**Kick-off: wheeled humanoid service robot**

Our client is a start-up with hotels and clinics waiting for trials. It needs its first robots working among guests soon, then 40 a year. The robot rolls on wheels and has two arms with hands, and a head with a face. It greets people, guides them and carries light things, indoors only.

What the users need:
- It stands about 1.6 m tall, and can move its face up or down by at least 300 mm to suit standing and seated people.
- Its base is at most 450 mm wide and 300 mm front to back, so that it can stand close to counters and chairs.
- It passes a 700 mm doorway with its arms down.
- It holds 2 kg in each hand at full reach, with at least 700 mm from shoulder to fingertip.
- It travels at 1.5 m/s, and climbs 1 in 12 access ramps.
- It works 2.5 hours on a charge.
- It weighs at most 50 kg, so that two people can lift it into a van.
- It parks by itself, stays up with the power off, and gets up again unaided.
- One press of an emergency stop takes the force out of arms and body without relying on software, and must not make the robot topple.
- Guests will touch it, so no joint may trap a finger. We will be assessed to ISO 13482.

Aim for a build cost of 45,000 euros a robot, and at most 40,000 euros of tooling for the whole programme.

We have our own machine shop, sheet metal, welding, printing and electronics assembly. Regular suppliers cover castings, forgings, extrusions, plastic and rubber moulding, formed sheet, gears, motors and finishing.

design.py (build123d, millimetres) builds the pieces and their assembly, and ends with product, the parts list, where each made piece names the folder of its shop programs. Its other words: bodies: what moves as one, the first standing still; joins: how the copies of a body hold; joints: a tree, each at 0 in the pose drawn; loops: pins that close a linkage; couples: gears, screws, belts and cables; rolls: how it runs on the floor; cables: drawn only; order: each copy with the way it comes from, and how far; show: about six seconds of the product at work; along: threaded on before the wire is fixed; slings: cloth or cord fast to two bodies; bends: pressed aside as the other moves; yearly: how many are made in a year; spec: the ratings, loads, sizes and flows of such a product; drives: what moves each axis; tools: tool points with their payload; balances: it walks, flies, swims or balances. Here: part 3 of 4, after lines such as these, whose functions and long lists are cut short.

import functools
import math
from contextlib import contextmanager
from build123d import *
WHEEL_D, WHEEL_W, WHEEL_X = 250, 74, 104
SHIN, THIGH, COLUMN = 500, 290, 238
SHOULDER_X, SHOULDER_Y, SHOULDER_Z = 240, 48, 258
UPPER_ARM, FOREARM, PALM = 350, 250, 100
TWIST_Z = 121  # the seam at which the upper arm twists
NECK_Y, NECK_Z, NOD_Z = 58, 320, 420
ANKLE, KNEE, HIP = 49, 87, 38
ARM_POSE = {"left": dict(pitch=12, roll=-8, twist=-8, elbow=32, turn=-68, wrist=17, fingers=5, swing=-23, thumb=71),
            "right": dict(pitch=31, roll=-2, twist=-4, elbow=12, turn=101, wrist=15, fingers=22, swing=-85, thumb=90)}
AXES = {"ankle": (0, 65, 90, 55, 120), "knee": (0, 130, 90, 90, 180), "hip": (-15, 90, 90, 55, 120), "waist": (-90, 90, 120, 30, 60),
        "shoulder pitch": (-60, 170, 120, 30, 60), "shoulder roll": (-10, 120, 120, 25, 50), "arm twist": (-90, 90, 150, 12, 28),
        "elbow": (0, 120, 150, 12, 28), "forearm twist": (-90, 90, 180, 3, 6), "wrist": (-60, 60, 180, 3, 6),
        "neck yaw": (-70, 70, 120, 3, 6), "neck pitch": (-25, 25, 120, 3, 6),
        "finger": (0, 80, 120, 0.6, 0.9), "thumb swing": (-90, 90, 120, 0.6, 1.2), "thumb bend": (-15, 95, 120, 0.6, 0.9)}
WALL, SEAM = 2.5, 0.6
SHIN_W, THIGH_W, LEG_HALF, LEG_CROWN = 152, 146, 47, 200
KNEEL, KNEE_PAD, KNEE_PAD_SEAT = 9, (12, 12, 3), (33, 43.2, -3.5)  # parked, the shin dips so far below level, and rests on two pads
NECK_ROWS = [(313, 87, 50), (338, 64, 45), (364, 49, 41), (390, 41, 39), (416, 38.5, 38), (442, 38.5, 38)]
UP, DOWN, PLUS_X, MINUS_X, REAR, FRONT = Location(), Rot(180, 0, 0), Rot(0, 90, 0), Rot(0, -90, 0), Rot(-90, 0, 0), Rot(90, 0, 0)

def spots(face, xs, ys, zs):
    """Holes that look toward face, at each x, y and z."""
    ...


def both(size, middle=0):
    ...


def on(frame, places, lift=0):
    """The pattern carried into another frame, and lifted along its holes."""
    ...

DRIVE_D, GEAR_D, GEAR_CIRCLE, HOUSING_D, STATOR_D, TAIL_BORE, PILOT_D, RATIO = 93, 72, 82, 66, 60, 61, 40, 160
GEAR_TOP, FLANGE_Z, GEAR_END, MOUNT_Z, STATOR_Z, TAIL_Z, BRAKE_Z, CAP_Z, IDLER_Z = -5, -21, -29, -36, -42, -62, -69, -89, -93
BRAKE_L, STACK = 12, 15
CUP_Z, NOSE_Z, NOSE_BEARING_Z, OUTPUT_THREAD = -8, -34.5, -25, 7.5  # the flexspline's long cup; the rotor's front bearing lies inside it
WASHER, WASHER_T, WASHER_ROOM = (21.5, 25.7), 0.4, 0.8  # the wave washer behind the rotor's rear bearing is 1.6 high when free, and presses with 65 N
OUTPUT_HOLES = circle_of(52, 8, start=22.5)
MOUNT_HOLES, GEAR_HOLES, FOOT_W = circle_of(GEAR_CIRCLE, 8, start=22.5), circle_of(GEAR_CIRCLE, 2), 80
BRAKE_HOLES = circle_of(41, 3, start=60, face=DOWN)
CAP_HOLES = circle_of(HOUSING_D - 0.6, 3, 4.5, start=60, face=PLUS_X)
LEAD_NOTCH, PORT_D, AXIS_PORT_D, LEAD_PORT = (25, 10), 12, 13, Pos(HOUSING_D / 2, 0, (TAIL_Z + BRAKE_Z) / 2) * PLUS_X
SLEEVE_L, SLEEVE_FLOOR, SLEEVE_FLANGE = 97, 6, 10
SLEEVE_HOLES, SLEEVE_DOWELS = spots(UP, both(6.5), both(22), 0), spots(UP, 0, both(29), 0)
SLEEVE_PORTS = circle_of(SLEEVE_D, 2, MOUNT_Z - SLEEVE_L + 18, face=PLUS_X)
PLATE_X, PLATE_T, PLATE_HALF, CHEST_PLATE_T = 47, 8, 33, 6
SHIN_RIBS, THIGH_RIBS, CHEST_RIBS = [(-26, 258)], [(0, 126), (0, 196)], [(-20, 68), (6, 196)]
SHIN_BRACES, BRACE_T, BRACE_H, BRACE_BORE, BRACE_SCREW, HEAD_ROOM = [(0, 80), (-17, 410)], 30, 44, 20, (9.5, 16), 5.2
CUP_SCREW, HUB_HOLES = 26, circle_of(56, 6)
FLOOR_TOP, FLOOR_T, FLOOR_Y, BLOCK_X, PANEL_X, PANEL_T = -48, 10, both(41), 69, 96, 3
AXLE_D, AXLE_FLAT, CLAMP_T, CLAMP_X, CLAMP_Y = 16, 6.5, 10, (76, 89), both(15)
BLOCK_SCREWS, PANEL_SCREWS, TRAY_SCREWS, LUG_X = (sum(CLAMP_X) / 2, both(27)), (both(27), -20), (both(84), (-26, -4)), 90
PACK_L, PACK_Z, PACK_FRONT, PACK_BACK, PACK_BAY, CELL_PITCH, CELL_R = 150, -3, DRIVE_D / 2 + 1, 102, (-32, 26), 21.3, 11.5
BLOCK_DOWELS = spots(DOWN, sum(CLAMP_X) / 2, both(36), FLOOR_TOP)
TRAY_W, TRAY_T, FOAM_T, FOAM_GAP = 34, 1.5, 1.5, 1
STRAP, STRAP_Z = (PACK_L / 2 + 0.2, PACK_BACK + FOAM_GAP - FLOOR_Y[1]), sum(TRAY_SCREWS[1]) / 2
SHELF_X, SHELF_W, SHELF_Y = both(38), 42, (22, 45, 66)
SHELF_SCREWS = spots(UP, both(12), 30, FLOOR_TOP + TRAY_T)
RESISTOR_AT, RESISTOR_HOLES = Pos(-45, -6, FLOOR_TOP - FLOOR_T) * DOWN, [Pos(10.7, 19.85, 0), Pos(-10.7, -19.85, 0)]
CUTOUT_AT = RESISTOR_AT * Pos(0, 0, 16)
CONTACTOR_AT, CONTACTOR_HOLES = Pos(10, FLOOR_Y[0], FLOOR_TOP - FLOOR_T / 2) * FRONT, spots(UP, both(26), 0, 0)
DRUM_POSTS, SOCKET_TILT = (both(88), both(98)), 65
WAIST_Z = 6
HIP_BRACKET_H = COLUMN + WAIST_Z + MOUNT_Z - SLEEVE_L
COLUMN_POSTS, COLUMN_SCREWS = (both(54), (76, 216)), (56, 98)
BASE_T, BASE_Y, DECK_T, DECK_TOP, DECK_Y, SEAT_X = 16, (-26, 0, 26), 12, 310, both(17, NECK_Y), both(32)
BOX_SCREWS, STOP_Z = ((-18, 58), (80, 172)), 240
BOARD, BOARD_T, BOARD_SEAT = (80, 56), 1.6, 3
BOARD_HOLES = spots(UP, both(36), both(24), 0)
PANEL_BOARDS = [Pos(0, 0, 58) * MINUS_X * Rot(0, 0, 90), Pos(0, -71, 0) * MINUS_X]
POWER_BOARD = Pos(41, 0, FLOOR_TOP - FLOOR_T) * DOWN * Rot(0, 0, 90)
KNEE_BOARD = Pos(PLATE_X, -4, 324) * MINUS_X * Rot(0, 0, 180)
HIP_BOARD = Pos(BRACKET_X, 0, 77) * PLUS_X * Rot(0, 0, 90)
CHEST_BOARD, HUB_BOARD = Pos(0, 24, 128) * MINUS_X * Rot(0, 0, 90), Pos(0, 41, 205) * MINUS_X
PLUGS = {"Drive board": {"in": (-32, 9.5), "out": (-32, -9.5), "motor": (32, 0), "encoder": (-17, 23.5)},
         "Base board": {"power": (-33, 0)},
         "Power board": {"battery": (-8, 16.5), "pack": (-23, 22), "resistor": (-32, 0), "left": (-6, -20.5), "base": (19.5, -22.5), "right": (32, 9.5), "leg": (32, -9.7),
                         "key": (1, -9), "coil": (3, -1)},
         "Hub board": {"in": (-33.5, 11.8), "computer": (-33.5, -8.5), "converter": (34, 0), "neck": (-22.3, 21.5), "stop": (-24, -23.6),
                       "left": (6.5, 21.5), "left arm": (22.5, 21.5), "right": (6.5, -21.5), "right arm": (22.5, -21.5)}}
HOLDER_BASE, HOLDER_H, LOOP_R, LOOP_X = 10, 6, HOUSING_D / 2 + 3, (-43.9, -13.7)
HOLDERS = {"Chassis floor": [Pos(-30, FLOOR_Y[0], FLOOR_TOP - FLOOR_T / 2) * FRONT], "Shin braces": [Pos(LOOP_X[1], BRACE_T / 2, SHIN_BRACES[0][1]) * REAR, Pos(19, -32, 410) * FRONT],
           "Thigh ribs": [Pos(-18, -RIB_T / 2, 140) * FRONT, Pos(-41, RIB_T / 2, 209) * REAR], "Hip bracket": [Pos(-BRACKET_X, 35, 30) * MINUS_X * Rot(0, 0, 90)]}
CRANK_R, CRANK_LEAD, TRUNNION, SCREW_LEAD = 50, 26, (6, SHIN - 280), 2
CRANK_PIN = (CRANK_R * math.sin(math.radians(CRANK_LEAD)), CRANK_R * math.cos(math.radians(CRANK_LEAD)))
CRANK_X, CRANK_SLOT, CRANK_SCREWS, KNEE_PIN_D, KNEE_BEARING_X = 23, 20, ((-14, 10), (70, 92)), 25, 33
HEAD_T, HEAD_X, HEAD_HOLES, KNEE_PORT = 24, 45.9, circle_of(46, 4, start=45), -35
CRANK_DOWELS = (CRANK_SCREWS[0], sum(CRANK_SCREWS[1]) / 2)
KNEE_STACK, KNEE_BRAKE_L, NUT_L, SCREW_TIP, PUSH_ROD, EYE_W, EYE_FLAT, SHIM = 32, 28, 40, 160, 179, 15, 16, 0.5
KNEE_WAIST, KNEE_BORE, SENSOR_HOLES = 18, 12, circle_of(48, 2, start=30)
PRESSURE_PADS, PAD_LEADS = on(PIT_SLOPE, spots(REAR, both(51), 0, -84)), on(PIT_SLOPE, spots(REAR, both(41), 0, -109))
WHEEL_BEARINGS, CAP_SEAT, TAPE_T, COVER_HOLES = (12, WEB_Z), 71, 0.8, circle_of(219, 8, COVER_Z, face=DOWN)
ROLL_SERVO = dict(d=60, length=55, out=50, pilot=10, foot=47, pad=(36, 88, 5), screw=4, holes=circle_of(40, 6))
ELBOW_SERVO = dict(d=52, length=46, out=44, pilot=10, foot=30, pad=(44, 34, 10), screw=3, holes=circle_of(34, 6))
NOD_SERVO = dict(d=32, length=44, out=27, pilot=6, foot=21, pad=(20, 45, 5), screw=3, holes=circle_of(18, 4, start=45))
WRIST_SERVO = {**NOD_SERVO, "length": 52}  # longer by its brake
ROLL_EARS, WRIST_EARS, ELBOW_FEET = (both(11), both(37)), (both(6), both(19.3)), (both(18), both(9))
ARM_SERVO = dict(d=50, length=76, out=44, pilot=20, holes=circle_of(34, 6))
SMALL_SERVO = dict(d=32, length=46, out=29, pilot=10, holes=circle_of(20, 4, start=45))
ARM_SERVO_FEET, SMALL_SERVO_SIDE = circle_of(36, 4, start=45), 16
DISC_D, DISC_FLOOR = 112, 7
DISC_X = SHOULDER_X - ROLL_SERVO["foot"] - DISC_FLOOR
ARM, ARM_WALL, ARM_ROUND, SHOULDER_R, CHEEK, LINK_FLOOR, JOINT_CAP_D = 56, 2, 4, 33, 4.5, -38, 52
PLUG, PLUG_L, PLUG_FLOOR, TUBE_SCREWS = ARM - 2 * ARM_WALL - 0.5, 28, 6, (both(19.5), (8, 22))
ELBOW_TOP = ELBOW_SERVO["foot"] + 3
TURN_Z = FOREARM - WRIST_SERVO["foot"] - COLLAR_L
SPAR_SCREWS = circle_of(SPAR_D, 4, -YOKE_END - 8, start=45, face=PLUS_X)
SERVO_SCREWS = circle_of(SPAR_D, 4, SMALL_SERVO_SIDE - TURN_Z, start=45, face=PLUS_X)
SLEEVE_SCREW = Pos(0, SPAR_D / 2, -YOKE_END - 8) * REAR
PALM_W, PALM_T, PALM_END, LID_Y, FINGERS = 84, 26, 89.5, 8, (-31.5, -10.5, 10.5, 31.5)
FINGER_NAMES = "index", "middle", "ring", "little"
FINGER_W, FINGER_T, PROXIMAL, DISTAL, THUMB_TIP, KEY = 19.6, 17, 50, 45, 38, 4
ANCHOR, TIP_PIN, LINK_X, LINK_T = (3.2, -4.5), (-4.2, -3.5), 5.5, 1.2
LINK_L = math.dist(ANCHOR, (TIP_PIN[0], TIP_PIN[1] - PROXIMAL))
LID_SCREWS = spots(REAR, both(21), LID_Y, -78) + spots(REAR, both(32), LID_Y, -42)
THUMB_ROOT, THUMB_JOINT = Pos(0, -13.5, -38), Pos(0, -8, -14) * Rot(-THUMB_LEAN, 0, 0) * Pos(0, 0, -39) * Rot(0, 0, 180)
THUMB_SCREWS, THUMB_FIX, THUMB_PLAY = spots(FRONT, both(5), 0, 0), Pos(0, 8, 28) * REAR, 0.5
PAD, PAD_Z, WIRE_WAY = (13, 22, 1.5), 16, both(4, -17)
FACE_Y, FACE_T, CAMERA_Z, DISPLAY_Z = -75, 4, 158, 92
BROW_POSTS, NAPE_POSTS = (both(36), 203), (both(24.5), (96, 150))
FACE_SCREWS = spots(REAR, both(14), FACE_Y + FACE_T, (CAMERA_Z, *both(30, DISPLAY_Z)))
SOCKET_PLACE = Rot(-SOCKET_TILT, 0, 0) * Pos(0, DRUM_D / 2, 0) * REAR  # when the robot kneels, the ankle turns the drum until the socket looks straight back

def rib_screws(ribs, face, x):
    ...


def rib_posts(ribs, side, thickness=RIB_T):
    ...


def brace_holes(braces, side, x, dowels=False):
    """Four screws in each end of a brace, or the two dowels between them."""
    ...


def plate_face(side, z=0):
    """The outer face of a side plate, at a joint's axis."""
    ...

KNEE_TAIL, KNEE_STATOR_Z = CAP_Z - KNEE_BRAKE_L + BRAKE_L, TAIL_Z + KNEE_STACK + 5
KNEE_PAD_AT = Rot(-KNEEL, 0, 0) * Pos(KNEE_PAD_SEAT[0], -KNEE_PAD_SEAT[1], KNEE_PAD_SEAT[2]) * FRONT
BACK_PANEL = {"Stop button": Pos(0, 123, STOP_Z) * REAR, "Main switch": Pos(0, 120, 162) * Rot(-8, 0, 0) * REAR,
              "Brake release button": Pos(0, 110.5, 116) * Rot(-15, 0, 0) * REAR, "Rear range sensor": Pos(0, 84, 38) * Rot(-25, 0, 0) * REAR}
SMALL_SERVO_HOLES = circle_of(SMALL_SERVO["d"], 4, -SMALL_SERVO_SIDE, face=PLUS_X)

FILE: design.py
# ---------------------------------------------------------------- Where each copy goes, in the order of assembly

PLACES, BODIES, STEPS = {}, {"base": []}, [[]]
JOINS, JOINTS, LOOPS, COUPLES, DRIVES, TOOLS = [], [], [], [], [], []
MOTORS, BOARDS, SHOULDERS, THUMBS, REAR_COVERS = {}, {}, {}, {}, {}


def point(frame, *at):
    return [round(v, 3) for v in (frame * Pos(*at or (0, 0, 0))).position]


def heading(frame, *way):
    return [round(v, 6) for v in (frame * Pos(*way)).position - frame.position]


def copy(piece, body, place):
    PLACES.setdefault(piece, []).append(place)
    name = f"{piece}-{len(PLACES[piece])}"
    BODIES.setdefault(body, []).append(name)
    return name


def step(names, frame, way, travel):
    """way is a direction, or a list of straight moves from the place outward."""
    STEPS[-1].append({"put": names, **({"path": [heading(frame, *move) for move in way]} if isinstance(way, list) else {"from": heading(frame, *way), "travel": travel})})


def fit(piece, body, place, way=(0, 0, 1), travel=30, **joins):
    """Puts one copy in, from a way in its own frame; joins name what it is pressed, glued or snapped to."""
    name = copy(piece, body, place)
    step([name], place, way, travel)
    JOINS.extend([name, other, how] for how, other in joins.items())
    return name


def unit(parts, way, travel):
    """Puts the parts of one bought unit in together: each is (piece, body, place)."""
    names = [copy(*part) for part in parts]
    step(names, parts[0][2], way, travel)
    return names


def screws(size, body, frame, places, lift=0, apart=False, lock="thread lock"):
    places = on(frame, places, lift)
    for lot in [[p] for p in places] if apart else [places]:
        step([copy(screw_name(size, lock), body, p) for p in lot], lot[0], (0, 0, 1), float(size.split("x")[1]) + 1)


def dowels(d, body, frame, places, holder):
    """Each is pressed into the holder by half its length."""
    for place in on(frame, places, -DOWEL_L[d] / 2):
        fit(f"Dowel {d}", body, place, travel=DOWEL_L[d], press=holder)


DOWEL_L = {4: 10, 6: 16}
SCREW_KINDS = {"ISO4762": "Cap screw {}, {}", "ISO7380": "Button screw {}, {}", "ISO10642": "Countersunk screw {}, {}", "TAPPING": "Tapping screw {}"}
SCREW_SIZES = {}


def screw_name(size, lock):
    standard, thread = size.split()
    SCREW_SIZES[name := SCREW_KINDS[standard].format(thread, lock)] = size
    return name


@contextmanager
def group(name, frame, way, travel):
    """What is put in meanwhile is built aside, and then goes in as one."""
    STEPS.append([])
    yield
    steps = STEPS.pop()
    STEPS[-1].append({"group": name, "steps": steps})
    step(["@" + name], frame, way, travel)


def hinge(name, parent, child, frame, axis, **more):
    JOINTS.append({"name": name, "type": "hinge", "on": parent, "moves": child, "at": point(frame), "axis": heading(frame, *axis), **more})


def driven(name, kind, posed, parent, child, frame, axis, by, brake=False):
    low, high, speed, rated, peak = AXES[kind]
    # The drive keeps the range by its absolute encoder. Only two joints have fixed stops: a ring stops the knee at 132 degrees, and the elbow's yoke meets the elbow block at 121
    hinge(name, parent, child, frame, axis, range=[low - posed, high - posed])
    DRIVES.append({"joint": name, "by": by, "rated": rated, "peak": peak, "speed": speed, "brake": brake})


def bearing(number, inner_body, outer_body, place, way, travel, shaft=None, seat=None):
    """The inner ring is pressed on its shaft, and the outer ring bonded in its seat, if one is named."""
    inner, outer = unit([(f"Bearing {number} inner ring", inner_body, place), (f"Bearing {number} outer ring", outer_body, place)], way, travel)
    JOINS.extend(join for join in ([inner, shaft, "press"], [outer, seat, "glue"]) if join[1])
    return inner, outer


def board(piece, body, place):
    """Gives the places of its plugs."""
    fit("Board frame", body, place, travel=5)
    cooled = {} if piece in ("Hub board", "Power board") else {"glue": fit("Thermal pad", body, place, travel=5)}
    fit(piece, body, place * Pos(0, 0, BOARD_SEAT), travel=5, **cooled)
    screws("ISO7380 M3x8", body, place, BOARD_HOLES, BOARD_SEAT + BOARD_T)
    return {name: place * Pos(*at, BOARD_SEAT + BOARD_T) for name, at in PLUGS[piece].items()}


def motor_tail(kind, body, rotor, frame, shaft, length):
    """Brake and encoder, on the bearing plate."""
    at = frame * Pos(0, 0, BRAKE_Z)
    _, brake = unit([(f"{kind} brake", body, at), (f"{kind} brake disc", rotor, at)], (0, 0, -1), 40)
    JOINS.append([brake, shaft, "glue"])
    fit(f"{kind} rotor encoder disc", rotor, at * Pos(0, 0, -length - 1), (0, 0, -1), 20, glue=shaft)
    fit("Encoder", body, at * Pos(0, 0, -length), (0, 0, -1), 20)
    screws("ISO4762 M3x20" if length == BRAKE_L else "ISO4762 M3x35", body, at, BRAKE_HOLES, length + 3)


def joint_drive(name, body, output, frame, turned_to, sense=-1, threaded=False):
    """Builds a joint drive on the bench and bolts it into its ring; a threaded one has a cable along its axis. Gives its stator and rotor, and its end cap."""
    rotor, up, down = f"{name} rotor", (0, 0, 1), (0, 0, -1)
    MOTORS[name] = frame
    with group(f"{name} drive", frame, up, 70):
        housing = fit("Drive housing", body, frame)
        fit("Grommet", body, frame * LEAD_PORT, travel=8, press=housing)
        stator_ = fit("Motor stator", body, frame, down, 60, glue=housing)
        with group(rotor, frame, up, 75):
            shaft = fit("Rotor shaft", rotor, frame)
            magnets = fit("Motor rotor", rotor, frame, down, 50, glue=shaft)
            with group(f"{name} seal", frame, up, 25):
                fit("Shaft seal", body, frame, travel=8, press=fit("Seal plate", body, frame, glue=housing))
            wave = fit("Wave generator", rotor, frame, up, 20, press=shaft)
        with group(f"{name} bearing plate", frame, down, 35):
            fit("Bearing plate", body, frame, glue=housing)
            fit("Wave washer", body, frame * Pos(0, 0, TAIL_Z - 5 - WASHER_ROOM), travel=10)
            bearing("6803", rotor, body, frame * Pos(0, 0, TAIL_Z - 5), up, 10, shaft)  # its outer ring slides, and takes up the scatter of the lengths
        motor_tail("Joint", body, rotor, frame, shaft, BRAKE_L)
        _, front = bearing("6803", rotor, output, turned_to * Pos(0, 0, NOSE_BEARING_Z), up, 10, shaft)
        _, flexspline = unit([("Reducer case", body, frame), ("Reducer output", output, turned_to)], up, 20)
        JOINS.append([front, flexspline, "glue"])
        screws("ISO4762 M4x14", body, frame, GEAR_HOLES, FLANGE_Z)
        wire_tube = fit("Wire tube", output, turned_to, down, 90, glue=flexspline)
        fit("Output encoder disc", output, turned_to * Pos(0, 0, CAP_Z + 3.5), down, 10, glue=wire_tube)
        cap = fit("End cap", body, frame * Pos(0, 0, CAP_Z), down, 15)
        screws("ISO10642 M3x8", body, frame * Pos(0, 0, CAP_Z), CAP_HOLES, apart=True)
        if threaded:
            fit("Long grommet", body, frame * Pos(0, 0, IDLER_Z - 7) * DOWN, travel=8, press=cap)
    screws("ISO4762 M5x25", body, frame, MOUNT_HOLES, FLANGE_Z)
    hinge(rotor, body, rotor, frame, up)
    COUPLES.append({"follows": rotor, "drive": name, "ratio": sense * RATIO, "between": [wave, flexspline], "unit": True})
    return [stator_, magnets], cap


def idler_plate(limb_, body, other, frame, z, cap):
    plate = fit(f"{limb_} idler plate", body, frame)
    bearing("6805", other, body, frame * Pos(PLATE_X + IDLER_Z, 0, z) * MINUS_X, (0, 0, -1), 12, cap, plate)
    return plate


def ribs(body, frame, places):
    names = [fit("Cross rib", body, frame * Pos(0, y, z), (0, -1, 0), 60) for y, z in places]
    screws("ISO4762 M5x16", body, frame, rib_screws(places, PLUS_X, PLATE_X + PLATE_T))
    return names


def holders(where, body, frame, *carriers):
    for place, carrier in zip(HOLDERS[where], carriers):
        fit("Cable holder", body, frame * place, travel=4, glue=carrier)


def turn(frame, angle):
    return frame * Rot(angle, 0, 0)


BASE = Pos(0, 0, WHEEL_D / 2)
SHIN_AT = turn(BASE, ANKLE)
THIGH_AT = turn(SHIN_AT * Pos(0, 0, SHIN), -KNEE)
COLUMN_AT = turn(THIGH_AT * Pos(0, 0, THIGH), HIP)
CHEST_AT = COLUMN_AT * Pos(0, 0, COLUMN)
HEAD_AT = CHEST_AT * Pos(0, NECK_Y, NOD_Z)
SIDES = {"left": (1, UP), "right": (-1, Rot(0, 0, 180))}
DRIVE_FACE = Pos(PLATE_X, 0, 0) * PLUS_X
X_AXIS, Y_AXIS, Z_AXIS = (1, 0, 0), (0, 1, 0), (0, 0, 1)

# Chassis and ankle
holders("Chassis floor", "base", BASE, fit("Chassis floor", "base", BASE))
fit("Contactor", "base", BASE * CONTACTOR_AT)
screws("ISO4762 M4x10", "base", BASE * CONTACTOR_AT, CONTACTOR_HOLES, 3)
for x in SHELF_X:
    fit("Battery shelf", "base", BASE * Pos(x, 0, 0))
    screws("ISO7380 M4x10", "base", BASE * Pos(x, 0, 0), SHELF_SCREWS)
with group("ankle bracket", BASE, Z_AXIS, 30):
    ankle_bracket = fit("Ankle bracket", "base", BASE * DOWN)
    dowels(4, "base", BASE * Pos(0, 0, FLOOR_TOP) * DOWN, SLEEVE_DOWELS, ankle_bracket)
screws("ISO4762 M5x20", "base", BASE * Pos(0, 0, FLOOR_TOP - FLOOR_T) * DOWN, SLEEVE_HOLES)
ankle_motor, ankle_cap = joint_drive("ankle", "base", "shin", BASE * DRIVE_FACE * Rot(0, 0, -90), SHIN_AT * DRIVE_FACE)
# The ankle lies on the wheels' axle: it levels the drum and passes on the wheels' torque, 50 N m at most, and carries no other torque.
driven("ankle", "ankle", ANKLE, "base", "shin", SHIN_AT, X_AXIS, ankle_motor, True)

# Shin
with group("shin plate", SHIN_AT, X_AXIS, 20):
    shin_plates = {"left": fit("Shin drive plate", "shin", SHIN_AT)}
    BOARDS["knee"] = board("Drive board", "shin", SHIN_AT * KNEE_BOARD)
    left_hub = fit("Knee hub", "shin", SHIN_AT * Pos(0, 0, SHIN) * DRIVE_FACE, (0, 0, -1))
    screws("ISO4762 M4x16", "shin", SHIN_AT * plate_face(1, SHIN), HUB_HOLES)
    bearing("6005", "thigh", "shin", THIGH_AT * Pos(KNEE_BEARING_X, 0, 0) * PLUS_X, (0, 0, -1), 20, "Knee pin-1", left_hub)
    fit("Trunnion bush", "shin", SHIN_AT * Pos(PLATE_X, *TRUNNION) * PLUS_X, (0, 0, -1), 15, press=shin_plates["left"])
screws("ISO4762 M4x14", "shin", SHIN_AT * plate_face(1), OUTPUT_HOLES)
ribs("shin", SHIN_AT, SHIN_RIBS)
braces = []
for y, z in SHIN_BRACES:
    with group(f"brace at {z}", SHIN_AT, (-1, 0, 0), 10):
        braces.append(fit("Shin brace", "shin", SHIN_AT * Pos(0, y, z)))
        dowels(4, "shin", SHIN_AT, brace_holes([(y, z)], 1, PLATE_X, True) + brace_holes([(y, z)], -1, PLATE_X, True), braces[-1])
screws("ISO4762 M5x12", "shin", SHIN_AT, brace_holes(SHIN_BRACES, 1, PLATE_X + PLATE_T - HEAD_ROOM))
holders("Shin braces", "shin", SHIN_AT, *braces)

# Knee drive: it points from its trunnions at the crank pin
crank_pin = (Pos(0, 0, SHIN) * Rot(-KNEE, 0, 0) * Pos(0, *CRANK_PIN)).position
STRUT_L = math.hypot(crank_pin.Y - TRUNNION[0], crank_pin.Z - TRUNNION[1])
STRUT_AT = turn(SHIN_AT * Pos(0, *TRUNNION), -math.degrees(math.atan2(crank_pin.Y - TRUNNION[0], crank_pin.Z - TRUNNION[1])))
NUT_AT, KNEE_MOTOR_AT = STRUT_AT * Pos(0, 0, STRUT_L - PUSH_ROD), STRUT_AT * Rot(0, 0, KNEE_PORT)
with group("knee drive and crank", SHIN_AT, (-1, 0, 0), 20):
    with group("knee drive", STRUT_AT, Z_AXIS, 10):
        knee_head = fit("Knee drive head", "knee motor", STRUT_AT)
        fit("Knee stop ring", "knee motor", STRUT_AT * Pos(0, 0, HEAD_T / 2), glue=knee_head)
        fit("Bearing shim", "knee motor", STRUT_AT * Pos(0, 0, 8), (0, 0, -1))
        for z in (-2, -12):
            bearing("7201", "knee screw", "knee motor", STRUT_AT * Pos(0, 0, z), (0, 0, -1), 30, "Ball screw-1", knee_head)
        ball_screw, ball_nut = unit([("Ball screw", "knee screw", STRUT_AT), ("Ball nut", "push rod", NUT_AT)], Z_AXIS, 110)
        fit("Bearing nut, thread lock", "knee screw", STRUT_AT * Pos(0, 0, -HEAD_T / 2) * DOWN, travel=85)
        knee_housing = fit("Knee motor housing", "knee motor", KNEE_MOTOR_AT, (0, 0, -1), 90)
        screws("ISO4762 M4x30", "knee motor", STRUT_AT, HEAD_HOLES, HEAD_T / 2)
        knee_motor = [fit("Knee stator", "knee motor", KNEE_MOTOR_AT, (0, 0, -1), 80, glue=knee_housing), fit("Knee rotor", "knee screw", KNEE_MOTOR_AT, (0, 0, -1), 80, glue=ball_screw)]
        with group("knee bearing plate", KNEE_MOTOR_AT, (0, 0, -1), 40):
            knee_plate = fit("Knee bearing plate", "knee motor", KNEE_MOTOR_AT, glue=knee_housing)
            bearing("6800", "knee screw", "knee motor", KNEE_MOTOR_AT * Pos(0, 0, TAIL_Z - 5), Z_AXIS, 10, ball_screw, knee_plate)
        motor_tail("Knee", "knee motor", "knee screw", KNEE_MOTOR_AT, ball_screw, KNEE_BRAKE_L)
        fit("Knee end cap", "knee motor", KNEE_MOTOR_AT * Pos(0, 0, KNEE_TAIL), (0, 0, -1), 15)
        screws("ISO10642 M3x8", "knee motor", KNEE_MOTOR_AT * Pos(0, 0, KNEE_TAIL), CAP_HOLES, apart=True)
        fit("Grommet", "knee motor", KNEE_MOTOR_AT * LEAD_PORT, travel=8, press=knee_housing)
        push_rod = fit("Push rod", "push rod", NUT_AT, travel=70, glue=ball_nut)  # screwed onto the nut's nose, with strong thread lock
        fit("Rod bush", "push rod", STRUT_AT * Pos(0.5 - EYE_W / 2, 0, STRUT_L) * PLUS_X, travel=20, press=push_rod)
        for x, face in zip(both(HEAD_X - 16), (MINUS_X, PLUS_X)):
            fit("Trunnion pin", "knee motor", STRUT_AT * Pos(x, 0, 0) * face, travel=20, press=knee_head)
    with group("knee crank", THIGH_AT, (0, -0.6, 0.8), 60):
        crank = fit("Knee crank", "thigh", THIGH_AT)
        knee_pin = fit("Knee pin", "thigh", THIGH_AT * PLUS_X, travel=85, press=crank)
        dowels(6, "thigh", THIGH_AT, spots(PLUS_X, PLATE_X, *CRANK_DOWELS) + spots(MINUS_X, -PLATE_X, *CRANK_DOWELS), crank)
    fit("Crank pin", "thigh", THIGH_AT * Pos(-22.5, *CRANK_PIN) * PLUS_X, travel=50, press=crank)
with group("shin idler plate", SHIN_AT, (-1, 0, 0), 20):
    shin_plates["right"] = idler_plate("Shin", "shin", "base", SHIN_AT, 0, ankle_cap)
    right_hub = fit("Knee hub", "shin", SHIN_AT * Pos(-PLATE_X, 0, SHIN) * MINUS_X, (0, 0, -1))
    screws("ISO4762 M4x16", "shin", SHIN_AT * plate_face(-1, SHIN), HUB_HOLES)
    bearing("6005", "thigh", "shin", THIGH_AT * Pos(-KNEE_BEARING_X, 0, 0) * MINUS_X, (0, 0, -1), 20, "Knee pin-1", right_hub)
    fit("Trunnion bush", "shin", SHIN_AT * Pos(-PLATE_X, *TRUNNION) * MINUS_X, (0, 0, -1), 15, press=shin_plates["right"])
screws("ISO4762 M5x16", "shin", SHIN_AT, rib_screws(SHIN_RIBS, MINUS_X, -PLATE_X - PLATE_T))
screws("ISO4762 M5x12", "shin", SHIN_AT, brace_holes(SHIN_BRACES, -1, PLATE_X + PLATE_T - HEAD_ROOM))
fit("Knee magnet", "thigh", THIGH_AT * Pos(KNEE_BEARING_X + 12, 0, 0) * PLUS_X, travel=20, glue=knee_pin)
fit("Knee angle sensor", "shin", SHIN_AT * plate_face(1, SHIN), travel=10)
screws("ISO7380 M3x8", "shin", SHIN_AT * plate_face(1, SHIN), SENSOR_HOLES, 2)
# The lever changes with the angle: the rated torque holds throughout, the peak from 10 to 125 degrees, where 7 kN of thrust give it
driven("knee", "knee", KNEE, "shin", "thigh", THIGH_AT, (-1, 0, 0), knee_motor, True)
hinge("knee drive swing", "shin", "knee motor", STRUT_AT, X_AXIS)
hinge("knee screw", "knee motor", "knee screw", STRUT_AT, Z_AXIS)
JOINTS.append({"name": "knee stroke", "type": "slide", "on": "knee motor", "moves": "push rod", "at": point(NUT_AT), "axis": heading(NUT_AT, *Z_AXIS)})
LOOPS.append({"between": ["push rod", "thigh"], "at": point(THIGH_AT, 0, *CRANK_PIN), "axis": list(X_AXIS)})
COUPLES.append({"follows": "knee screw", "drive": "knee stroke", "ratio": -360 / SCREW_LEAD, "between": [ball_screw, ball_nut], "unit": True})

# Thigh and hip
fit("Thigh drive plate", "thigh", THIGH_AT, X_AXIS, 20)
screws("ISO4762 M6x20", "thigh", THIGH_AT, spots(PLUS_X, PLATE_X + PLATE_T, *CRANK_SCREWS))
holders("Thigh ribs", "thigh", THIGH_AT, *ribs("thigh", THIGH_AT, THIGH_RIBS))
WAIST_FACE = CHEST_AT * Pos(0, 0, WAIST_Z)
with group("column", COLUMN_AT, (-1, 0, 0), 10):
    hip_bracket = fit("Hip bracket", "column", COLUMN_AT)
    holders("Hip bracket", "column", COLUMN_AT, hip_bracket)
    dowels(4, "column", COLUMN_AT * Pos(0, 0, HIP_BRACKET_H), SLEEVE_DOWELS, hip_bracket)
    hip_motor, hip_cap = joint_drive("hip", "column", "thigh", COLUMN_AT * DRIVE_FACE * Rot(0, 0, 180), THIGH_AT * Pos(0, 0, THIGH) * DRIVE_FACE, 1)
    BOARDS["hip"], BOARDS["waist"] = (board("Drive board", "column", COLUMN_AT * spin * HIP_BOARD) for spin in (Rot(0, 0, 180), UP))
    waist_sleeve = fit("Drive sleeve", "column", WAIST_FACE)
    screws("ISO4762 M5x16", "column", COLUMN_AT, SLEEVE_HOLES, HIP_BRACKET_H + SLEEVE_FLOOR)
    for port in SLEEVE_PORTS:
        fit("Wide grommet", "column", WAIST_FACE * port, travel=8, press=waist_sleeve)
    waist_motor, _ = joint_drive("waist", "column", "chest", WAIST_FACE, WAIST_FACE, threaded=True)
screws("ISO4762 M4x14", "thigh", THIGH_AT * plate_face(1, THIGH), OUTPUT_HOLES)
with group("thigh idler plate", THIGH_AT, (-1, 0, 0), 20):
    idler_plate("Thigh", "thigh", "column", THIGH_AT, THIGH, hip_cap)
screws("ISO4762 M6x20", "thigh", THIGH_AT, spots(MINUS_X, -PLATE_X - PLATE_T, *CRANK_SCREWS))
screws("ISO4762 M5x16", "thigh", THIGH_AT, rib_screws(THIGH_RIBS, MINUS_X, -PLATE_X - PLATE_T))
driven("hip", "hip", HIP, "thigh", "column", COLUMN_AT, X_AXIS, hip_motor, True)
driven("waist", "waist", 0, "column", "chest", CHEST_AT, Z_AXIS, waist_motor, True)

# Chest frame, with the shoulder drives
fit("Chest base", "chest", WAIST_FACE)
screws("ISO4762 M4x14", "chest", WAIST_FACE, OUTPUT_HOLES, PLATE_T)
for side, (s, spin) in SIDES.items():
    plate_at = CHEST_AT * Pos(PLATE_X if s > 0 else -PLATE_X - CHEST_PLATE_T, 0, 0)
    outer, face = s * (PLATE_X + CHEST_PLATE_T), PLUS_X if s > 0 else MINUS_X
    with group(f"{side} chest plate", CHEST_AT, (s, 0, 0), 20):
        chest_plate = fit("Chest plate", "chest", plate_at)
        fit("Long grommet", "chest", CHEST_AT * Pos(s * PLATE_X, SHOULDER_Y, SHOULDER_Z) * face * DOWN, travel=8, press=chest_plate)
        dowels(4, "chest", CHEST_AT * Pos(outer, SHOULDER_Y, SHOULDER_Z) * face, SLEEVE_DOWELS, chest_plate)
        BOARDS[side] = board("Drive board", "chest", CHEST_AT * Pos(s * PLATE_X, 0, 0) * (CHEST_BOARD if s > 0 else CHEST_BOARD * DOWN))
        if s < 0:
            BOARDS["hub"] = board("Hub board", "chest", CHEST_AT * Pos(-PLATE_X, 0, 0) * HUB_BOARD * DOWN)
    screws("ISO4762 M5x16", "chest", CHEST_AT, spots(face, outer, BASE_Y, WAIST_Z + BASE_T / 2))
    if s > 0:
        for y, z in CHEST_RIBS:
            fit("Cross rib", "chest", CHEST_AT * Pos(0, y, z), (-1, 0, 0), 20)
        with group("neck deck", CHEST_AT, (-1, 0, 0), 20):
            NECK_AT = CHEST_AT * Pos(0, NECK_Y, NECK_Z)
            fit("Neck deck", "chest", CHEST_AT * Pos(0, NECK_Y, DECK_TOP))
            yaw_servo = unit([("Small twist servo", "chest", NECK_AT), ("Small twist servo output", "neck", NECK_AT)], Z_AXIS, 45)
            screws("ISO4762 M3x16", "chest", NECK_AT, SMALL_SERVO_HOLES[1::2], 10, apart=True)
    screws("ISO4762 M5x16", "chest", CHEST_AT, rib_screws(CHEST_RIBS, face, outer) + spots(face, outer, DECK_Y, DECK_TOP - DECK_T / 2))
    shoulder = CHEST_AT * Pos(0, SHOULDER_Y, SHOULDER_Z)
    drive_at = shoulder * spin * Pos(DISC_X, 0, 0) * PLUS_X
    pitched = turn(shoulder, -ARM_POSE[side]["pitch"])
    disc_at = pitched * spin * Pos(DISC_X, 0, 0) * PLUS_X
    fit("Drive sleeve", "chest", drive_at)
    screws("ISO4762 M5x12", "chest", drive_at, SLEEVE_HOLES, MOUNT_Z - SLEEVE_L + SLEEVE_FLOOR)
    motor, _ = joint_drive(f"{side} shoulder pitch", "chest", f"{side} shoulder", drive_at, disc_at, s, threaded=True)
    driven(f"{side} shoulder pitch", "shoulder pitch", ARM_POSE[side]["pitch"], "chest", f"{side} shoulder", pitched * Pos(s * DISC_X, 0, 0), (-1, 0, 0), motor, True)
    SHOULDERS[side] = pitched, disc_at
    fit("Computer" if s > 0 else "Converter", "chest", CHEST_AT * Pos(outer, 0, 0), (s, 0, 0), 20)
    screws("ISO7380 M3x8", "chest", CHEST_AT, spots(face, outer, BOX_SCREWS[0], BOX_SCREWS[1][1]) + spots(face, outer, BOX_SCREWS[0][1], BOX_SCREWS[1][0]), 3)

# Neck and head
neck_seat = fit("Neck seat", "chest", CHEST_AT * Pos(0, NECK_Y, 0))
screws("ISO7380 M3x8", "chest", CHEST_AT, spots(UP, SEAT_X, NECK_Y, NECK_ROWS[0][0]))
fit("Neck post", "neck", NECK_AT)
screws("ISO4762 M3x10", "neck", NECK_AT, SMALL_SERVO["holes"], 4)
fit("Neck sleeve", "chest", CHEST_AT * Pos(0, NECK_Y, 0), travel=100, glue=neck_seat)


def small_hinge(body, frame, fork, servo):
    """Pins and screws of a printed fork on a small hinge servo."""
    x = servo["length"] / 2 + 5
    screws("ISO10642 M3x12", body, frame * Pos(x, 0, 0) * PLUS_X, servo["holes"])
    for end, face in zip(both(x), (PLUS_X, MINUS_X)):
        fit("Fork pin", body, frame * Pos(end, 0, 0) * face, (0, 0, -1), 12, glue=fork)


with group("head carrier", HEAD_AT, Z_AXIS, 60):
    nod_servo = unit([("Small hinge servo", "neck", HEAD_AT * DOWN), ("Small hinge servo output", "head", HEAD_AT)], Z_AXIS, 10)
    small_hinge("head", HEAD_AT, fit("Head carrier", "head", HEAD_AT, travel=40), NOD_SERVO)
    camera = fit("Depth camera", "head", HEAD_AT * Pos(0, FACE_Y, CAMERA_Z), (0, -1, 0))
    fit("Camera hood", "head", HEAD_AT, (0, -1, 0), glue=camera)
    fit("Face display", "head", HEAD_AT * Pos(0, FACE_Y, DISPLAY_Z), (0, -1, 0))
    screws("ISO4762 M3x10", "head", HEAD_AT, FACE_SCREWS, lock="nylon patch")  # a liquid lock would craze the display's case
screws("ISO4762 M3x10", "neck", HEAD_AT, spots(UP, *WRIST_EARS, 5 - NOD_SERVO["foot"]))
driven("neck yaw", "neck yaw", 0, "chest", "neck", NECK_AT, Z_AXIS, yaw_servo)
driven("neck pitch", "neck pitch", 0, "neck", "head", HEAD_AT, X_AXIS, nod_servo)
with group("face", HEAD_AT, (0, -1, 0), 170):
    fit("Visor window", "head", HEAD_AT, (0, -1, 0), 110, glue=fit("Head shell", "head", HEAD_AT))
screws("TAPPING 3.5x16", "head", HEAD_AT, spots(REAR, BROW_POSTS[0], FACE_Y + FACE_T, BROW_POSTS[1]))
fit("Head rear shell", "head", HEAD_AT, Y_AXIS, 60)
screws("TAPPING 3.5x16", "head", HEAD_AT, spots(REAR, NAPE_POSTS[0], 40, NAPE_POSTS[1]), WALL)

# Covers of chest and leg, from the top down
fit("Chest front shell", "chest", CHEST_AT, (0, -1, 0), 200)
with group("chest back", CHEST_AT, Y_AXIS, 150):
    fit("Chest rear shell", "chest", CHEST_AT)
    for piece, place in BACK_PANEL.items():
        fit(piece, "chest", CHEST_AT * place, travel=35)
        fit("Panel nut M22", "chest", CHEST_AT * place * Pos(0, 0, -6) * DOWN)
screws("TAPPING 3.5x25", "chest", CHEST_AT, rib_posts(CHEST_RIBS, 1), WALL)
for piece, body, frame, width in (("Hip knuckle", "thigh", THIGH_AT * Pos(0, 0, THIGH), THIGH_W), ("Knee knuckle", "shin", SHIN_AT * Pos(0, 0, SHIN), SHIN_W)):
    for s, spin in SIDES.values():
        cup = fit(piece, body, frame * spin, X_AXIS, 45)
        if body == "shin":
            fit("Knee pad", body, frame * Pos((s - 1) * KNEE_PAD_SEAT[0], 0, 0) * KNEE_PAD_AT, travel=5, glue=cup)
        screws("ISO4762 M3x10", body, frame * spin, spots(PLUS_X, PLATE_X + PLATE_T, both(CUP_SCREW), 0), 3)
        fit("Knuckle cap", body, frame * spin * Pos(width / 2, 0, 0) * PLUS_X, travel=10, snap=cup)
fit("Column rear cover", "column", COLUMN_AT, Y_AXIS, 60)
screws("ISO4762 M4x10", "column", COLUMN_AT, spots(REAR, 0, FOOT_W / 2, COLUMN_SCREWS), WALL)
fit("Column front cover", "column", COLUMN_AT, (0, -1, 0), 60)
screws("TAPPING 3.5x16", "column", COLUMN_AT, spots(REAR, COLUMN_POSTS[0], 0, COLUMN_POSTS[1]), WALL)
for limb_, body, frame, places in (("Thigh", "thigh", THIGH_AT, THIGH_RIBS), ("Shin", "shin", SHIN_AT, SHIN_RIBS)):
    REAR_COVERS[body] = fit(f"{limb_} rear cover", body, frame, Y_AXIS, 70)
    fit(f"{limb_} front cover", body, frame, (0, -1, 0), 90)
    screws("TAPPING 3.5x25", body, frame, rib_posts(places, 1), WALL)
fit("Front shutter", "shin", SHIN_AT, [(0, 0, -11), (0, -60, 0)])
fit("Rear shutter", "shin", SHIN_AT, [(0, 0, -11), (0, 60, 0)])
screws("TAPPING 3.5x40", "shin", SHIN_AT, rib_posts(SHIN_BRACES, 1, BRACE_T), WALL)

# Guards behind the knee: the bellows keeps fingers from crank and push rod, and a pad on each side of it feels what else gets into the fold
for place in PRESSURE_PADS:
    fit("Pressure pad", "shin", SHIN_AT * place, travel=10, glue=REAR_COVERS["shin"])
bellows = fit("Knee bellows", "shin", SHIN_AT * Pos(0, 0, SHIN), (0, 0.7, -0.7), 60, glue=REAR_COVERS["shin"])

# Hub motors, battery and drum
for side, (s, spin) in SIDES.items():
    frame, wheel = BASE * spin, f"{side} wheel"
    panel_at = BASE * Pos(PANEL_X if s > 0 else -PANEL_X - PANEL_T, 0, 0)
    with group(f"{side} axle block", frame, [(0, 0, 8), (40, 0, 0)], 0):
        dowels(4, "base", frame, BLOCK_DOWELS, fit("Axle block", "base", frame))
    screws("ISO4762 M6x20", "base", frame, spots(DOWN, *BLOCK_SCREWS, FLOOR_TOP - FLOOR_T))
    with group(f"{side} end panel", frame, X_AXIS, 20):
        fit("End panel", "base", panel_at)
        for key, piece, place in zip((wheel, "ankle" if s < 0 else "base"), ("Drive board", "Drive board" if s < 0 else "Base board"), PANEL_BOARDS):
            BOARDS[key] = board(piece, "base", BASE * Pos(s * PANEL_X, 0, 0) * (place if s > 0 else place * DOWN))
    screws("ISO7380 M4x10", "base", frame, spots(PLUS_X, PANEL_X, *PANEL_SCREWS), PANEL_T)
    at = MOTORS[wheel] = frame * Pos(WHEEL_X, 0, 0) * PLUS_X * Rot(0, 0, 180)
    with group(f"{side} hub motor", at, Z_AXIS, 45):
        axle = fit("Wheel axle", "base", at)
        hub_stator = fit("Wheel stator", "base", at, travel=40, glue=axle)
        fit("Wheel encoder", "base", at * Rot(0, 0, 90), (0, 0, -1), glue=hub_stator)
        with group(f"{side} motor cover", at, (0, 0, -1), 70):
            cover = fit("Motor cover", wheel, at)
            bearing("6203", "base", wheel, at * Pos(0, 0, WHEEL_BEARINGS[0]), Z_AXIS, 20, axle, cover)
            fit("Wheel encoder ring", wheel, at, glue=cover)
        with group(f"{side} rim", at, Z_AXIS, 70):
            rim = fit("Wheel rim", wheel, at)
            bearing("6203", "base", wheel, at * Pos(0, 0, WHEEL_BEARINGS[1]), (0, 0, -1), 70, axle, rim)
            magnet_ring = fit("Wheel magnet ring", wheel, at, (0, 0, -1), 50, glue=rim)
            fit("Tyre", wheel, at, travel=80, glue=rim)
            fit("Wheel cap", wheel, at, travel=15, glue=fit("Cap tape", wheel, at, travel=10, glue=rim))
        screws("ISO4762 M3x10", wheel, at, COVER_HOLES, 3)
    fit("Axle clamp", "base", frame * Pos(0, 0, AXLE_FLAT), travel=10)
    screws("ISO4762 M6x80", "base", frame, spots(DOWN, CLAMP_X, CLAMP_Y, FLOOR_TOP - FLOOR_T))
    hinge(wheel, "base", wheel, BASE * Pos(s * (WHEEL_X + WHEEL_W / 2), 0, 0), X_AXIS)
    DRIVES.append({"joint": wheel, "by": [hub_stator, magnet_ring], "rated": 8, "peak": 25, "speed": 1200, "brake": False})
STRAP_AT = BASE * Pos(0, FLOOR_Y[1], 0)
BOARDS["power"] = board("Power board", "base", BASE * POWER_BOARD)
resistor = fit("Brake resistor", "base", BASE * RESISTOR_AT)
screws("ISO7380 M3x8", "base", BASE * RESISTOR_AT, RESISTOR_HOLES, 2.5)
fit("Thermal cut-out", "base", BASE * CUTOUT_AT, travel=10, clamp=resistor)
with group("battery", BASE, Y_AXIS, 70):
    strap = fit("Battery strap", "base", STRAP_AT)
    fit("Battery foam", "base", BASE * Pos(0, PACK_BACK + FOAM_GAP - FOAM_T, STRAP_Z) * REAR, (0, 0, -1), 60, glue=strap)
    fit("Battery pack", "base", BASE, (0, -1, 0), 65)
screws("ISO7380 M4x8", "base", STRAP_AT, spots(REAR, TRAY_SCREWS[0], TRAY_T, TRAY_SCREWS[1]))
with group("drum back", BASE, Y_AXIS, 130):
    fit("Drum rear cover", "base", BASE)
    fit("Charging socket", "base", BASE * SOCKET_PLACE)
    fit("Panel nut M19", "base", BASE * SOCKET_PLACE * Pos(0, 0, -6) * DOWN, travel=18)
screws("ISO4762 M4x10", "base", BASE, spots(REAR, both(LUG_X), FLOOR_Y[1], FLOOR_TOP - FLOOR_T / 2), WALL)
fit("Drum front cover", "base", BASE, (0, -1, 0), 130)
screws("TAPPING 3.5x16", "base", BASE, spots(REAR, DRUM_POSTS[0], 0, DRUM_POSTS[1]), WALL)


def curl(angle):
    """The angle through which the crossed link bends a fingertip."""
    low, high, anchor = -10, 110, (Rot(angle, 0, 0) * Pos(0, *ANCHOR)).position
    for _ in range(40):
        middle = (low + high) / 2
        if ((Pos(0, 0, -PROXIMAL) * Rot(-middle, 0, 0) * Pos(0, *TIP_PIN)).position - anchor).length > LINK_L:
            low = middle
        else:
            high = middle
    return middle


def finger_pad(body, frame, length, tip):
    fit("Finger pad", body, frame * Pos(0, -FINGER_T / 2, PAD_Z - length) * FRONT, travel=5, glue=tip)


def finger(name, hand, root, angle):
    first = turn(root, -angle)
    second = turn(first * Pos(0, 0, -PROXIMAL), -curl(angle))
    tip_body, link_body = f"{name} tip", f"{name} link"
    stud, pin = (root * Pos(LINK_X, *ANCHOR)).position, (second * Pos(LINK_X, *TIP_PIN)).position
    with group(name, root, Y_AXIS, 30):
        servo = unit([("Finger servo", hand, root), ("Finger servo hub", name, first)], Z_AXIS, 10)
        fit("Finger link", link_body, Location(Plane(stud, x_dir=pin - stud, z_dir=heading(root, *X_AXIS))), travel=5)
        with group(tip_body, root, (-1, 0, 0), 5):
            tip = fit("Distal phalanx", tip_body, second)
            fit("Link pin", tip_body, second * Pos(-5, *TIP_PIN) * PLUS_X, travel=15, glue=tip)
            finger_pad(tip_body, second, DISTAL, tip)
        phalanx = fit("Proximal phalanx", name, first, Y_AXIS, 25)
        JOINS.append([fit("Drive key", name, first, X_AXIS, 22, glue=phalanx), servo[1], "press"])
        fit("Finger pin", name, first * Pos(-9, 0, -PROXIMAL) * PLUS_X, travel=22, glue=phalanx)
    driven(name, "finger", angle, hand, name, first, (-1, 0, 0), servo)
    hinge(tip_body, name, tip_body, second, (-1, 0, 0))
    hinge(link_body, hand, link_body, root * Pos(LINK_X, *ANCHOR), X_AXIS)
    LOOPS.append({"between": [link_body, tip_body], "at": point(second, LINK_X, *TIP_PIN), "axis": heading(root, *X_AXIS)})


def hand(side, frame, pose):
    body, thumb, tip_body = f"{side} hand", f"{side} thumb", f"{side} thumb tip"
    swung = THUMBS[side] = frame * THUMB_ROOT * Rot(0, pose["swing"], 0)
    joint = swung * THUMB_JOINT
    bent = turn(joint, -pose["thumb"])
    with group(body, frame, (0, 0, -1), 40):
        palm = fit("Palm", body, frame)
        for name, x in zip(FINGER_NAMES, FINGERS[::SIDES[side][0]]):
            finger(f"{side} {name} finger", body, frame * Pos(x, 0, -PALM), pose["fingers"])
        swing_servo = unit([("Thumb servo", body, frame * THUMB_ROOT), ("Thumb servo output", thumb, swung)], Y_AXIS, 30)
        fit("Palm lid", body, frame, Y_AXIS, 10)
        screws("TAPPING 2.2x9.5", body, frame, LID_SCREWS, 2.5)
        with group(thumb, swung, (0, -1, 0), 10):
            fit("Thumb base", thumb, swung)
            bend_servo = unit([("Finger servo", thumb, joint), ("Finger servo hub", tip_body, bent)], (0, 0, -1), 30)
            screws("ISO4762 M2x6", thumb, joint, [THUMB_FIX], 2.5)
            tip = fit("Thumb tip", tip_body, bent, (0, 0, -1), 20)
            JOINS.append([fit("Drive key", tip_body, bent, X_AXIS, 22, glue=tip), bend_servo[1], "press"])
            finger_pad(tip_body, bent, THUMB_TIP, tip)
        screws("ISO4762 M2.5x8", thumb, swung, THUMB_SCREWS, 4)
    small_hinge(body, frame, palm, WRIST_SERVO)
    driven(f"{side} thumb swing", "thumb swing", pose["swing"], body, thumb, swung, Y_AXIS, swing_servo)
    driven(f"{side} thumb bend", "thumb bend", pose["thumb"], thumb, tip_body, bent, (-1, 0, 0), bend_servo)
    TOOLS.append({"on": palm, "at": point(frame, 0, -PALM_T / 2, -80), "payload_kg": 2})


def joint_caps(body, frame, servo, fork):
    for end, face in zip(both(servo["length"] / 2 + CHEEK), (MINUS_X, PLUS_X)):
        fit("Joint cap", body, frame * Pos(end, 0, 0) * face, travel=12, press=fork)


def arm(side):
    (s, spin), pose, (pitched, disc_at) = SIDES[side], ARM_POSE[side], SHOULDERS[side]
    shoulder, link, upper, fore, wrist = (f"{side} {n}" for n in ("shoulder", "shoulder link", "upper arm", "forearm", "wrist"))
    rolled = pitched * Pos(s * SHOULDER_X, 0, 0) * Rot(0, -s * pose["roll"], 0)
    twisted = rolled * Pos(0, 0, -TWIST_Z) * Rot(0, 0, pose["twist"])
    elbow = twisted * Pos(0, 0, TWIST_Z - UPPER_ARM)
    bent = turn(elbow, -pose["elbow"])
    wrist_at = bent * Pos(0, 0, -FOREARM) * Rot(0, 0, pose["turn"])
    hand_at = turn(wrist_at, pose["wrist"])
    roll_axis = Location(Plane((0, 0, 0), x_dir=(0, -1, 0), z_dir=(-1, 0, 0)))
    link_at, roll_at = rolled * spin, pitched * Pos(s * SHOULDER_X, 0, 0) * spin * roll_axis
    roll_out = link_at * Rot(0, 0, -90)

    fit("Shoulder disc", shoulder, disc_at)
    screws("ISO10642 M4x14", shoulder, disc_at, OUTPUT_HOLES, DISC_FLOOR)
    roll_servo = unit([("Roll servo", shoulder, roll_at), ("Roll servo output", link, roll_out * Rot(90, 0, 0))], (0, 0, -1), 20)
    screws("ISO4762 M4x12", shoulder, roll_at, spots(DOWN, *ROLL_EARS, ROLL_SERVO["foot"] - 5))
    with group(link, link_at, (0.5, 0, -0.866), 70):
        fork = fit("Shoulder link", link, link_at)
        twist_at = link_at * Pos(0, 0, -TWIST_Z) * DOWN
        twist_servo = unit([("Twist servo", link, twist_at), ("Twist servo output", upper, twisted * DOWN)], Z_AXIS, 80)
        screws("ISO4762 M4x12", link, link_at, ARM_SERVO_FEET, LINK_FLOOR)
    screws("ISO10642 M4x12", link, link_at * Pos(0, -ROLL_SERVO["length"] / 2 - CHEEK, 0) * FRONT, ROLL_SERVO["holes"])
    joint_caps(link, roll_out, ROLL_SERVO, fork)

    plug_at = twisted * Rot(0, 180, 0)
    fit("Arm plug", upper, plug_at)
    screws("ISO4762 M3x12", upper, plug_at, ARM_SERVO["holes"], PLUG_FLOOR)
    tube_at = elbow * Pos(0, 0, ELBOW_TOP)
    fit("Arm tube", upper, tube_at, (0, 0, -1), 35)
    screws("ISO7380 M4x8", upper, plug_at, spots(REAR, TUBE_SCREWS[0], ARM / 2, TUBE_SCREWS[1]))
    with group(f"{side} elbow", elbow, (0, 0, -1), 80):
        elbow_servo = unit([("Elbow servo", upper, elbow), ("Elbow servo output", fore, bent)], Z_AXIS, 10)
        fit("Elbow block", upper, tube_at, travel=100)
        screws("ISO4762 M4x12", upper, tube_at, spots(UP, *ELBOW_FEET, 3))
    screws("ISO7380 M4x8", upper, tube_at, spots(REAR, TUBE_SCREWS[0], ARM / 2, TUBE_SCREWS[1]))

    yoke = fit("Elbow yoke", fore, bent, (0, 0, -1), 60)
    screws("ISO10642 M3x12", fore, bent * Pos(ELBOW_SERVO["length"] / 2 + CHEEK, 0, 0) * PLUS_X, ELBOW_SERVO["holes"])
    joint_caps(fore, bent, ELBOW_SERVO, yoke)
    fit("Forearm spar", fore, bent, (0, 0, -1), 20)
    screws("ISO7380 M3x8", fore, bent, SPAR_SCREWS, apart=True)
    collar_at = wrist_at * Pos(0, 0, FOREARM - TURN_Z) * DOWN
    turn_servo = unit([("Forearm servo", fore, bent * Pos(0, 0, -TURN_Z) * DOWN * Rot(0, 0, 45)), ("Forearm servo output", wrist, collar_at)], Z_AXIS, 65)
    screws("ISO7380 M3x8", fore, bent, SERVO_SCREWS, apart=True)
    fit("Forearm cover", fore, bent, (0, 0, -1), 210)
    screws("ISO4762 M3x10", fore, bent, [SLEEVE_SCREW], 2.5)
    fit("Wrist collar", wrist, collar_at)
    screws("ISO4762 M3x10", wrist, collar_at, SMALL_SERVO["holes"], 4)
    wrist_servo = unit([("Wrist servo", wrist, wrist_at), ("Wrist servo output", f"{side} hand", hand_at)], (0, 0, -1), 20)
    screws("ISO4762 M3x10", wrist, wrist_at, spots(DOWN, *WRIST_EARS, WRIST_SERVO["foot"] - 5))

    driven(f"{side} shoulder roll", "shoulder roll", pose["roll"], shoulder, link, rolled, (0, -s, 0), roll_servo, True)
    driven(f"{side} arm twist", "arm twist", pose["twist"], link, upper, twisted, Z_AXIS, twist_servo, True)
    driven(f"{side} elbow", "elbow", pose["elbow"], upper, fore, bent, (-1, 0, 0), elbow_servo, True)
    driven(f"{side} forearm twist", "forearm twist", pose["turn"] + 90 * s, fore, wrist, wrist_at, Z_AXIS, turn_servo, True)
    driven(f"{side} wrist", "wrist", pose["wrist"], wrist, f"{side} hand", hand_at, X_AXIS, wrist_servo, True)
    hand(side, hand_at, pose)
    return roll_at, link_at, twisted, elbow, bent, wrist_at, hand_at


ARMS = {side: arm(side) for side in SIDES}


def copies(piece, shape):
    return [place * shape for place in PLACES[piece]]

# ---------------------------------------------------------------- Cables

# Rails: 46.8 V (39 to 54.6), 40 A and 60 A at peak, from the battery through the contactor; the pack precharges it once the contactor has closed.
#   The power board fuses it for each wheel (15 A), the leg (15 A), the chopper (7.5 A) and the base board (1 A). The computer shares the leg's 15 A out, and slows a move that would need more.
#   12 V, 10 A from the converter, for computer and hands; 12 V, 0.3 A and 3.3 V, 0.2 A from two step-down converters on each drive board and on the base board;
#   5 V, 1.3 A from the computer's USB, for camera, display and rear range sensor.
# Battery: two cores of 4 mm2, plus by way of the contactor, and a lead for CAN, the 1 A tap and KEY to the power board. The charging socket goes to its management board.
#   The chopper puts the brake resistor (1 kW in pulses) and its thermal cut-out across the rail above 56.6 V; the base board watches it.
# Main switch: two poles, each on its own pair of cores, join the tap to KEY at PARK and RUN. At OFF the contactor drops and the whole robot is dead, wheels too, in any pose and without software.
#   Its third pole goes to the computer: at PARK the robot kneels. Upright, it must be held before it is switched off.
# Trunk (thin-wall ETFE, 4 x 0.75 mm2, two pins a pole, 17 A; 4 x 0.14 mm2 for CAN, RUN and STOP; in the leg 4 x 0.14 mm2 more for the main switch): power board - each wheel board;
#   power board - ankle - knee - hip - waist - hub board - both shoulder boards. The base board, which carries the tilt sensor and balances the robot, hangs on the power board.
#   It reaches the wheels by a CAN bus that never leaves the drum. If the leg's bus fails, the leg's drives brake where they are, and the robot balances on in that pose.
# Wheels, ankle, knee, hip, waist, shoulder pitch: a drive board each, 8 A, 24 A peak. The motor lead (thin-wall PTFE) has 1 mm2 for each phase, as three cores of 0.34 mm2 on three pins,
#   and 2 x 0.14 mm2 for the brake (24 V by pulses, fused at 1 A); the encoder lead has 8 x 0.05 mm2 for encoders and thermistor.
#   The knee's angle sensor and both pressure pads (a two-core lead each) share the knee's encoder plug. Past 115 degrees the knee folds at 15 degrees a second; a pressed pad or a broken lead opens it again.
# Arm bus (46.8 V, 12 V, CAN): hub board - shoulder roll - arm twist - elbow - forearm twist - wrist - fingers - thumb swing - thumb bend; each servo has its own driver and encoder,
#   and down to the wrist a brake. Neck bus: hub board - neck yaw - neck pitch. Converter and computer (with its own fan) hang on the hub board.
# Stop button: its first contact drops the hub board's relay, which cuts the supply of arms, hands and neck, and takes RUN from ankle, knee, hip, waist and shoulders.
#   Its second contact opens STOP, which shuts those drives off by itself; its third opens a second switch in the supply of arms and neck.
#   All of them lose their torque at once and their brakes fall in, without software, and they stay so until the button is released and the robot is reset. Nothing moves to a new pose.
#   The wheels brake to a standstill and only keep the balance, since the robot would fall without them; the main switch stops them too.
#   If the balance controller hangs, its watchdog takes RUN from the wheels.
# Brake release button: held while the stop is pressed, it lets the brakes of waist and shoulders slip at 5 degrees a second, so that a person is freed by hand; the motors stay off.
#   Ankle, knee and hip stay braked, since the robot balances through the ankle, and the weight above would close knee and hip. Held once the stop is reset, the button raises the robot slowly, and so opens knee and hip.

# The cables are laid in as each link goes on, before its covers; those that pass a hollow shaft get their plug housings after threading. The plugs are not drawn
CABLES = []
TRUNK, MOTOR_LEAD, ENCODER_LEAD, CORE, SIGNAL, ARM_BUS, KEY_LEAD, FLEX, WIRE = 5, 5, 3, 3.5, 2.5, 3.5, 2, 1.2, 1
MICRO_FIT, LOW_PLUG, XT30 = 17.3, 8, 20  # heights of the mated plugs


def via(frame, *corners):
    return [(frame * Pos(*corner)).position for corner in corners]


def plug(place, height=MICRO_FIT):
    """The straight way out through a mated plug or a gland."""
    return via(place, (0, 0, 0), (0, 0, height))


def held(frame, where, k=0):
    """The straight way up through a cable holder."""
    x, y, z = (HOLDERS[where][k] * Pos(0, 0, HOLDER_H)).position
    return via(frame, (x, y, z - 4), (x, y, z + 2))


def wrap(frame, x, start, end, count):
    """The corners of a way round a joint drive, between two angles from below toward the rear."""
    half = (end - start) / count / 2
    ends = [via(turn(frame, angle), (x, 0, -LOOP_R)) for angle in (start, end)]
    return ends[0] + [via(turn(frame, start + (2 * k + 1) * half), (x, 0, -LOOP_R / math.cos(math.radians(half))))[0] for k in range(count)] + ends[1]


def laid(frame, start, end, rises, *corners):
    """A way between two straight ends, each given from the inside out; it runs on from each by its rise."""
    start, end = (way + [way[-1] + (way[-1] - way[-2]).normalized() * rise] for way, rise in zip((start, end), rises))
    return start + via(frame, *corners) + end[::-1]


def cable(d, *runs):
    """Each run is a body and the corners of the way on it, which are bent to over three diameters where there is room; from one run to the next the cable hangs free."""
    through = []
    for body, corners in runs:
        ways = [(b - a).normalized() for a, b in zip(corners, corners[1:])]
        halves = [0, *(math.tan(math.radians(a.get_angle(b)) / 2) for a, b in zip(ways, ways[1:])), 0]
        room = [(b - a).length / max(s + t, 0.01) for a, b, s, t in zip(corners, corners[1:], halves, halves[1:])]
        stations = [(corners[0], ways[0])]
        for k in range(1, len(ways)):
            back = min(3.25 * d, room[k - 1], room[k]) * halves[k]
            stations += [(corners[k] - ways[k - 1] * back, ways[k - 1]), (corners[k] + ways[k] * back, ways[k])]
        for at, way in stations + [(corners[-1], ways[-1])]:
            if not through or math.dist(through[-1][1], tuple(at)) > d / 10:
                through.append([body, [round(v, 3) for v in at], [round(v, 4) for v in way]])
    CABLES.append({"d": d, "finish": "black rubber", "through": through})


def link(d, body, *way):
    cable(d, (body, laid(*way)))


def drive_leads(name, body, frame, sockets, motor_way, encoder_way, motor_body=None):
    """Phases and brake in one cable, the encoders in another, side by side through the drive's port."""
    z, encoder = LEAD_PORT.position.Z, BRAKE_Z - (KNEE_BRAKE_L if motor_body else BRAKE_L)
    ports = via(MOTORS[name], (23, -2.2, z), (34, -2.2, z)), via(MOTORS[name], (22, 2.2, encoder), (22, 2.2, z + 1.2), (34, 2.2, z + 1.2))
    for d, start, port, way in zip((MOTOR_LEAD, ENCODER_LEAD), (plug(sockets["motor"]), plug(sockets["encoder"], LOW_PLUG)), ports, (motor_way, encoder_way)):
        corners = laid(frame, start, port, *way)
        cable(d, (body, corners))
        for station in CABLES[-1]["through"][-6:] if motor_body else ():
            station[0] = motor_body


# Drum
power, ankle = BOARDS["power"], BOARDS["ankle"]
minus, plus, signal, charge = (plug(BASE * Pos(x, PACK_FRONT, PACK_Z - 3 * CELL_PITCH) * FRONT, 1) for x in (-13, -6, 12, 4))
studs = [plug(BASE * CONTACTOR_AT * Pos(x, 6, 39) * face * Pos(0, 0, 4.5), 8) for x, face in zip(both(10), (MINUS_X, PLUS_X))]
link(CORE, "base", BASE, plug(power["battery"] * Pos(-3.6, 17, 4) * REAR, 14), minus, (5, 2), (-19, 20, -67))
link(CORE, "base", BASE, plus, studs[1], (4, 15), (10, 3, -78), (30, -40, -83))
link(CORE, "base", BASE, plug(power["battery"] * Pos(3.6, 17, 4) * REAR, 14), studs[0], (9, 6), (-25, -45, -60), (-26, -69, -51))
link(SIGNAL, "base", BASE, plug(power["pack"], LOW_PLUG), signal, (6, 4), (14, 33, -80))
link(SIGNAL, "base", BASE, plug(BASE * SOCKET_PLACE * DOWN * Pos(0, 0, 20), 1), charge, (2, 4), (2, 38, -72))
link(SIGNAL, "base", BASE, plug(power["coil"], LOW_PLUG), plug(BASE * CONTACTOR_AT * Pos(0, -16, 12) * FRONT, 1), (7, 6), (27, -20, -87))
ends = [plug(BASE * RESISTOR_AT * face * Pos(0, 8 * s, 35), 1) for s, face in ((1, FRONT), (-1, REAR))]
tabs = [plug(BASE * CUTOUT_AT * face * Pos(0, 6.5 * s, 13), 1) for s, face in ((1, FRONT), (-1, REAR))]
link(SIGNAL, "base", BASE, plug(power["resistor"] * Pos(0, 2.5, 0), XT30), tabs[0], (3, 7), (34, 31, -91))
link(SIGNAL, "base", BASE, tabs[1], ends[1], (1, 8), (-45, -50, -82))
link(SIGNAL, "base", BASE, plug(power["resistor"] * Pos(0, -2.5, 0), XT30), ends[0], (11, 5), (-2, 29, -92), (-38, 39, -71))
link(ARM_BUS, "base", BASE, plug(power["base"], LOW_PLUG), plug(BOARDS["base"]["power"], LOW_PLUG), (34, 25))
link(TRUNK, "base", BASE, plug(power["leg"]), plug(ankle["in"]), (11, 10), (34, -37, -97), (-19, -57, -69))
drive_leads("ankle", "base", BASE, ankle, [(22, 8), (-67, -76, -9), (-46, -65, -12)], [(4, 4), (-35, -61, -16)])
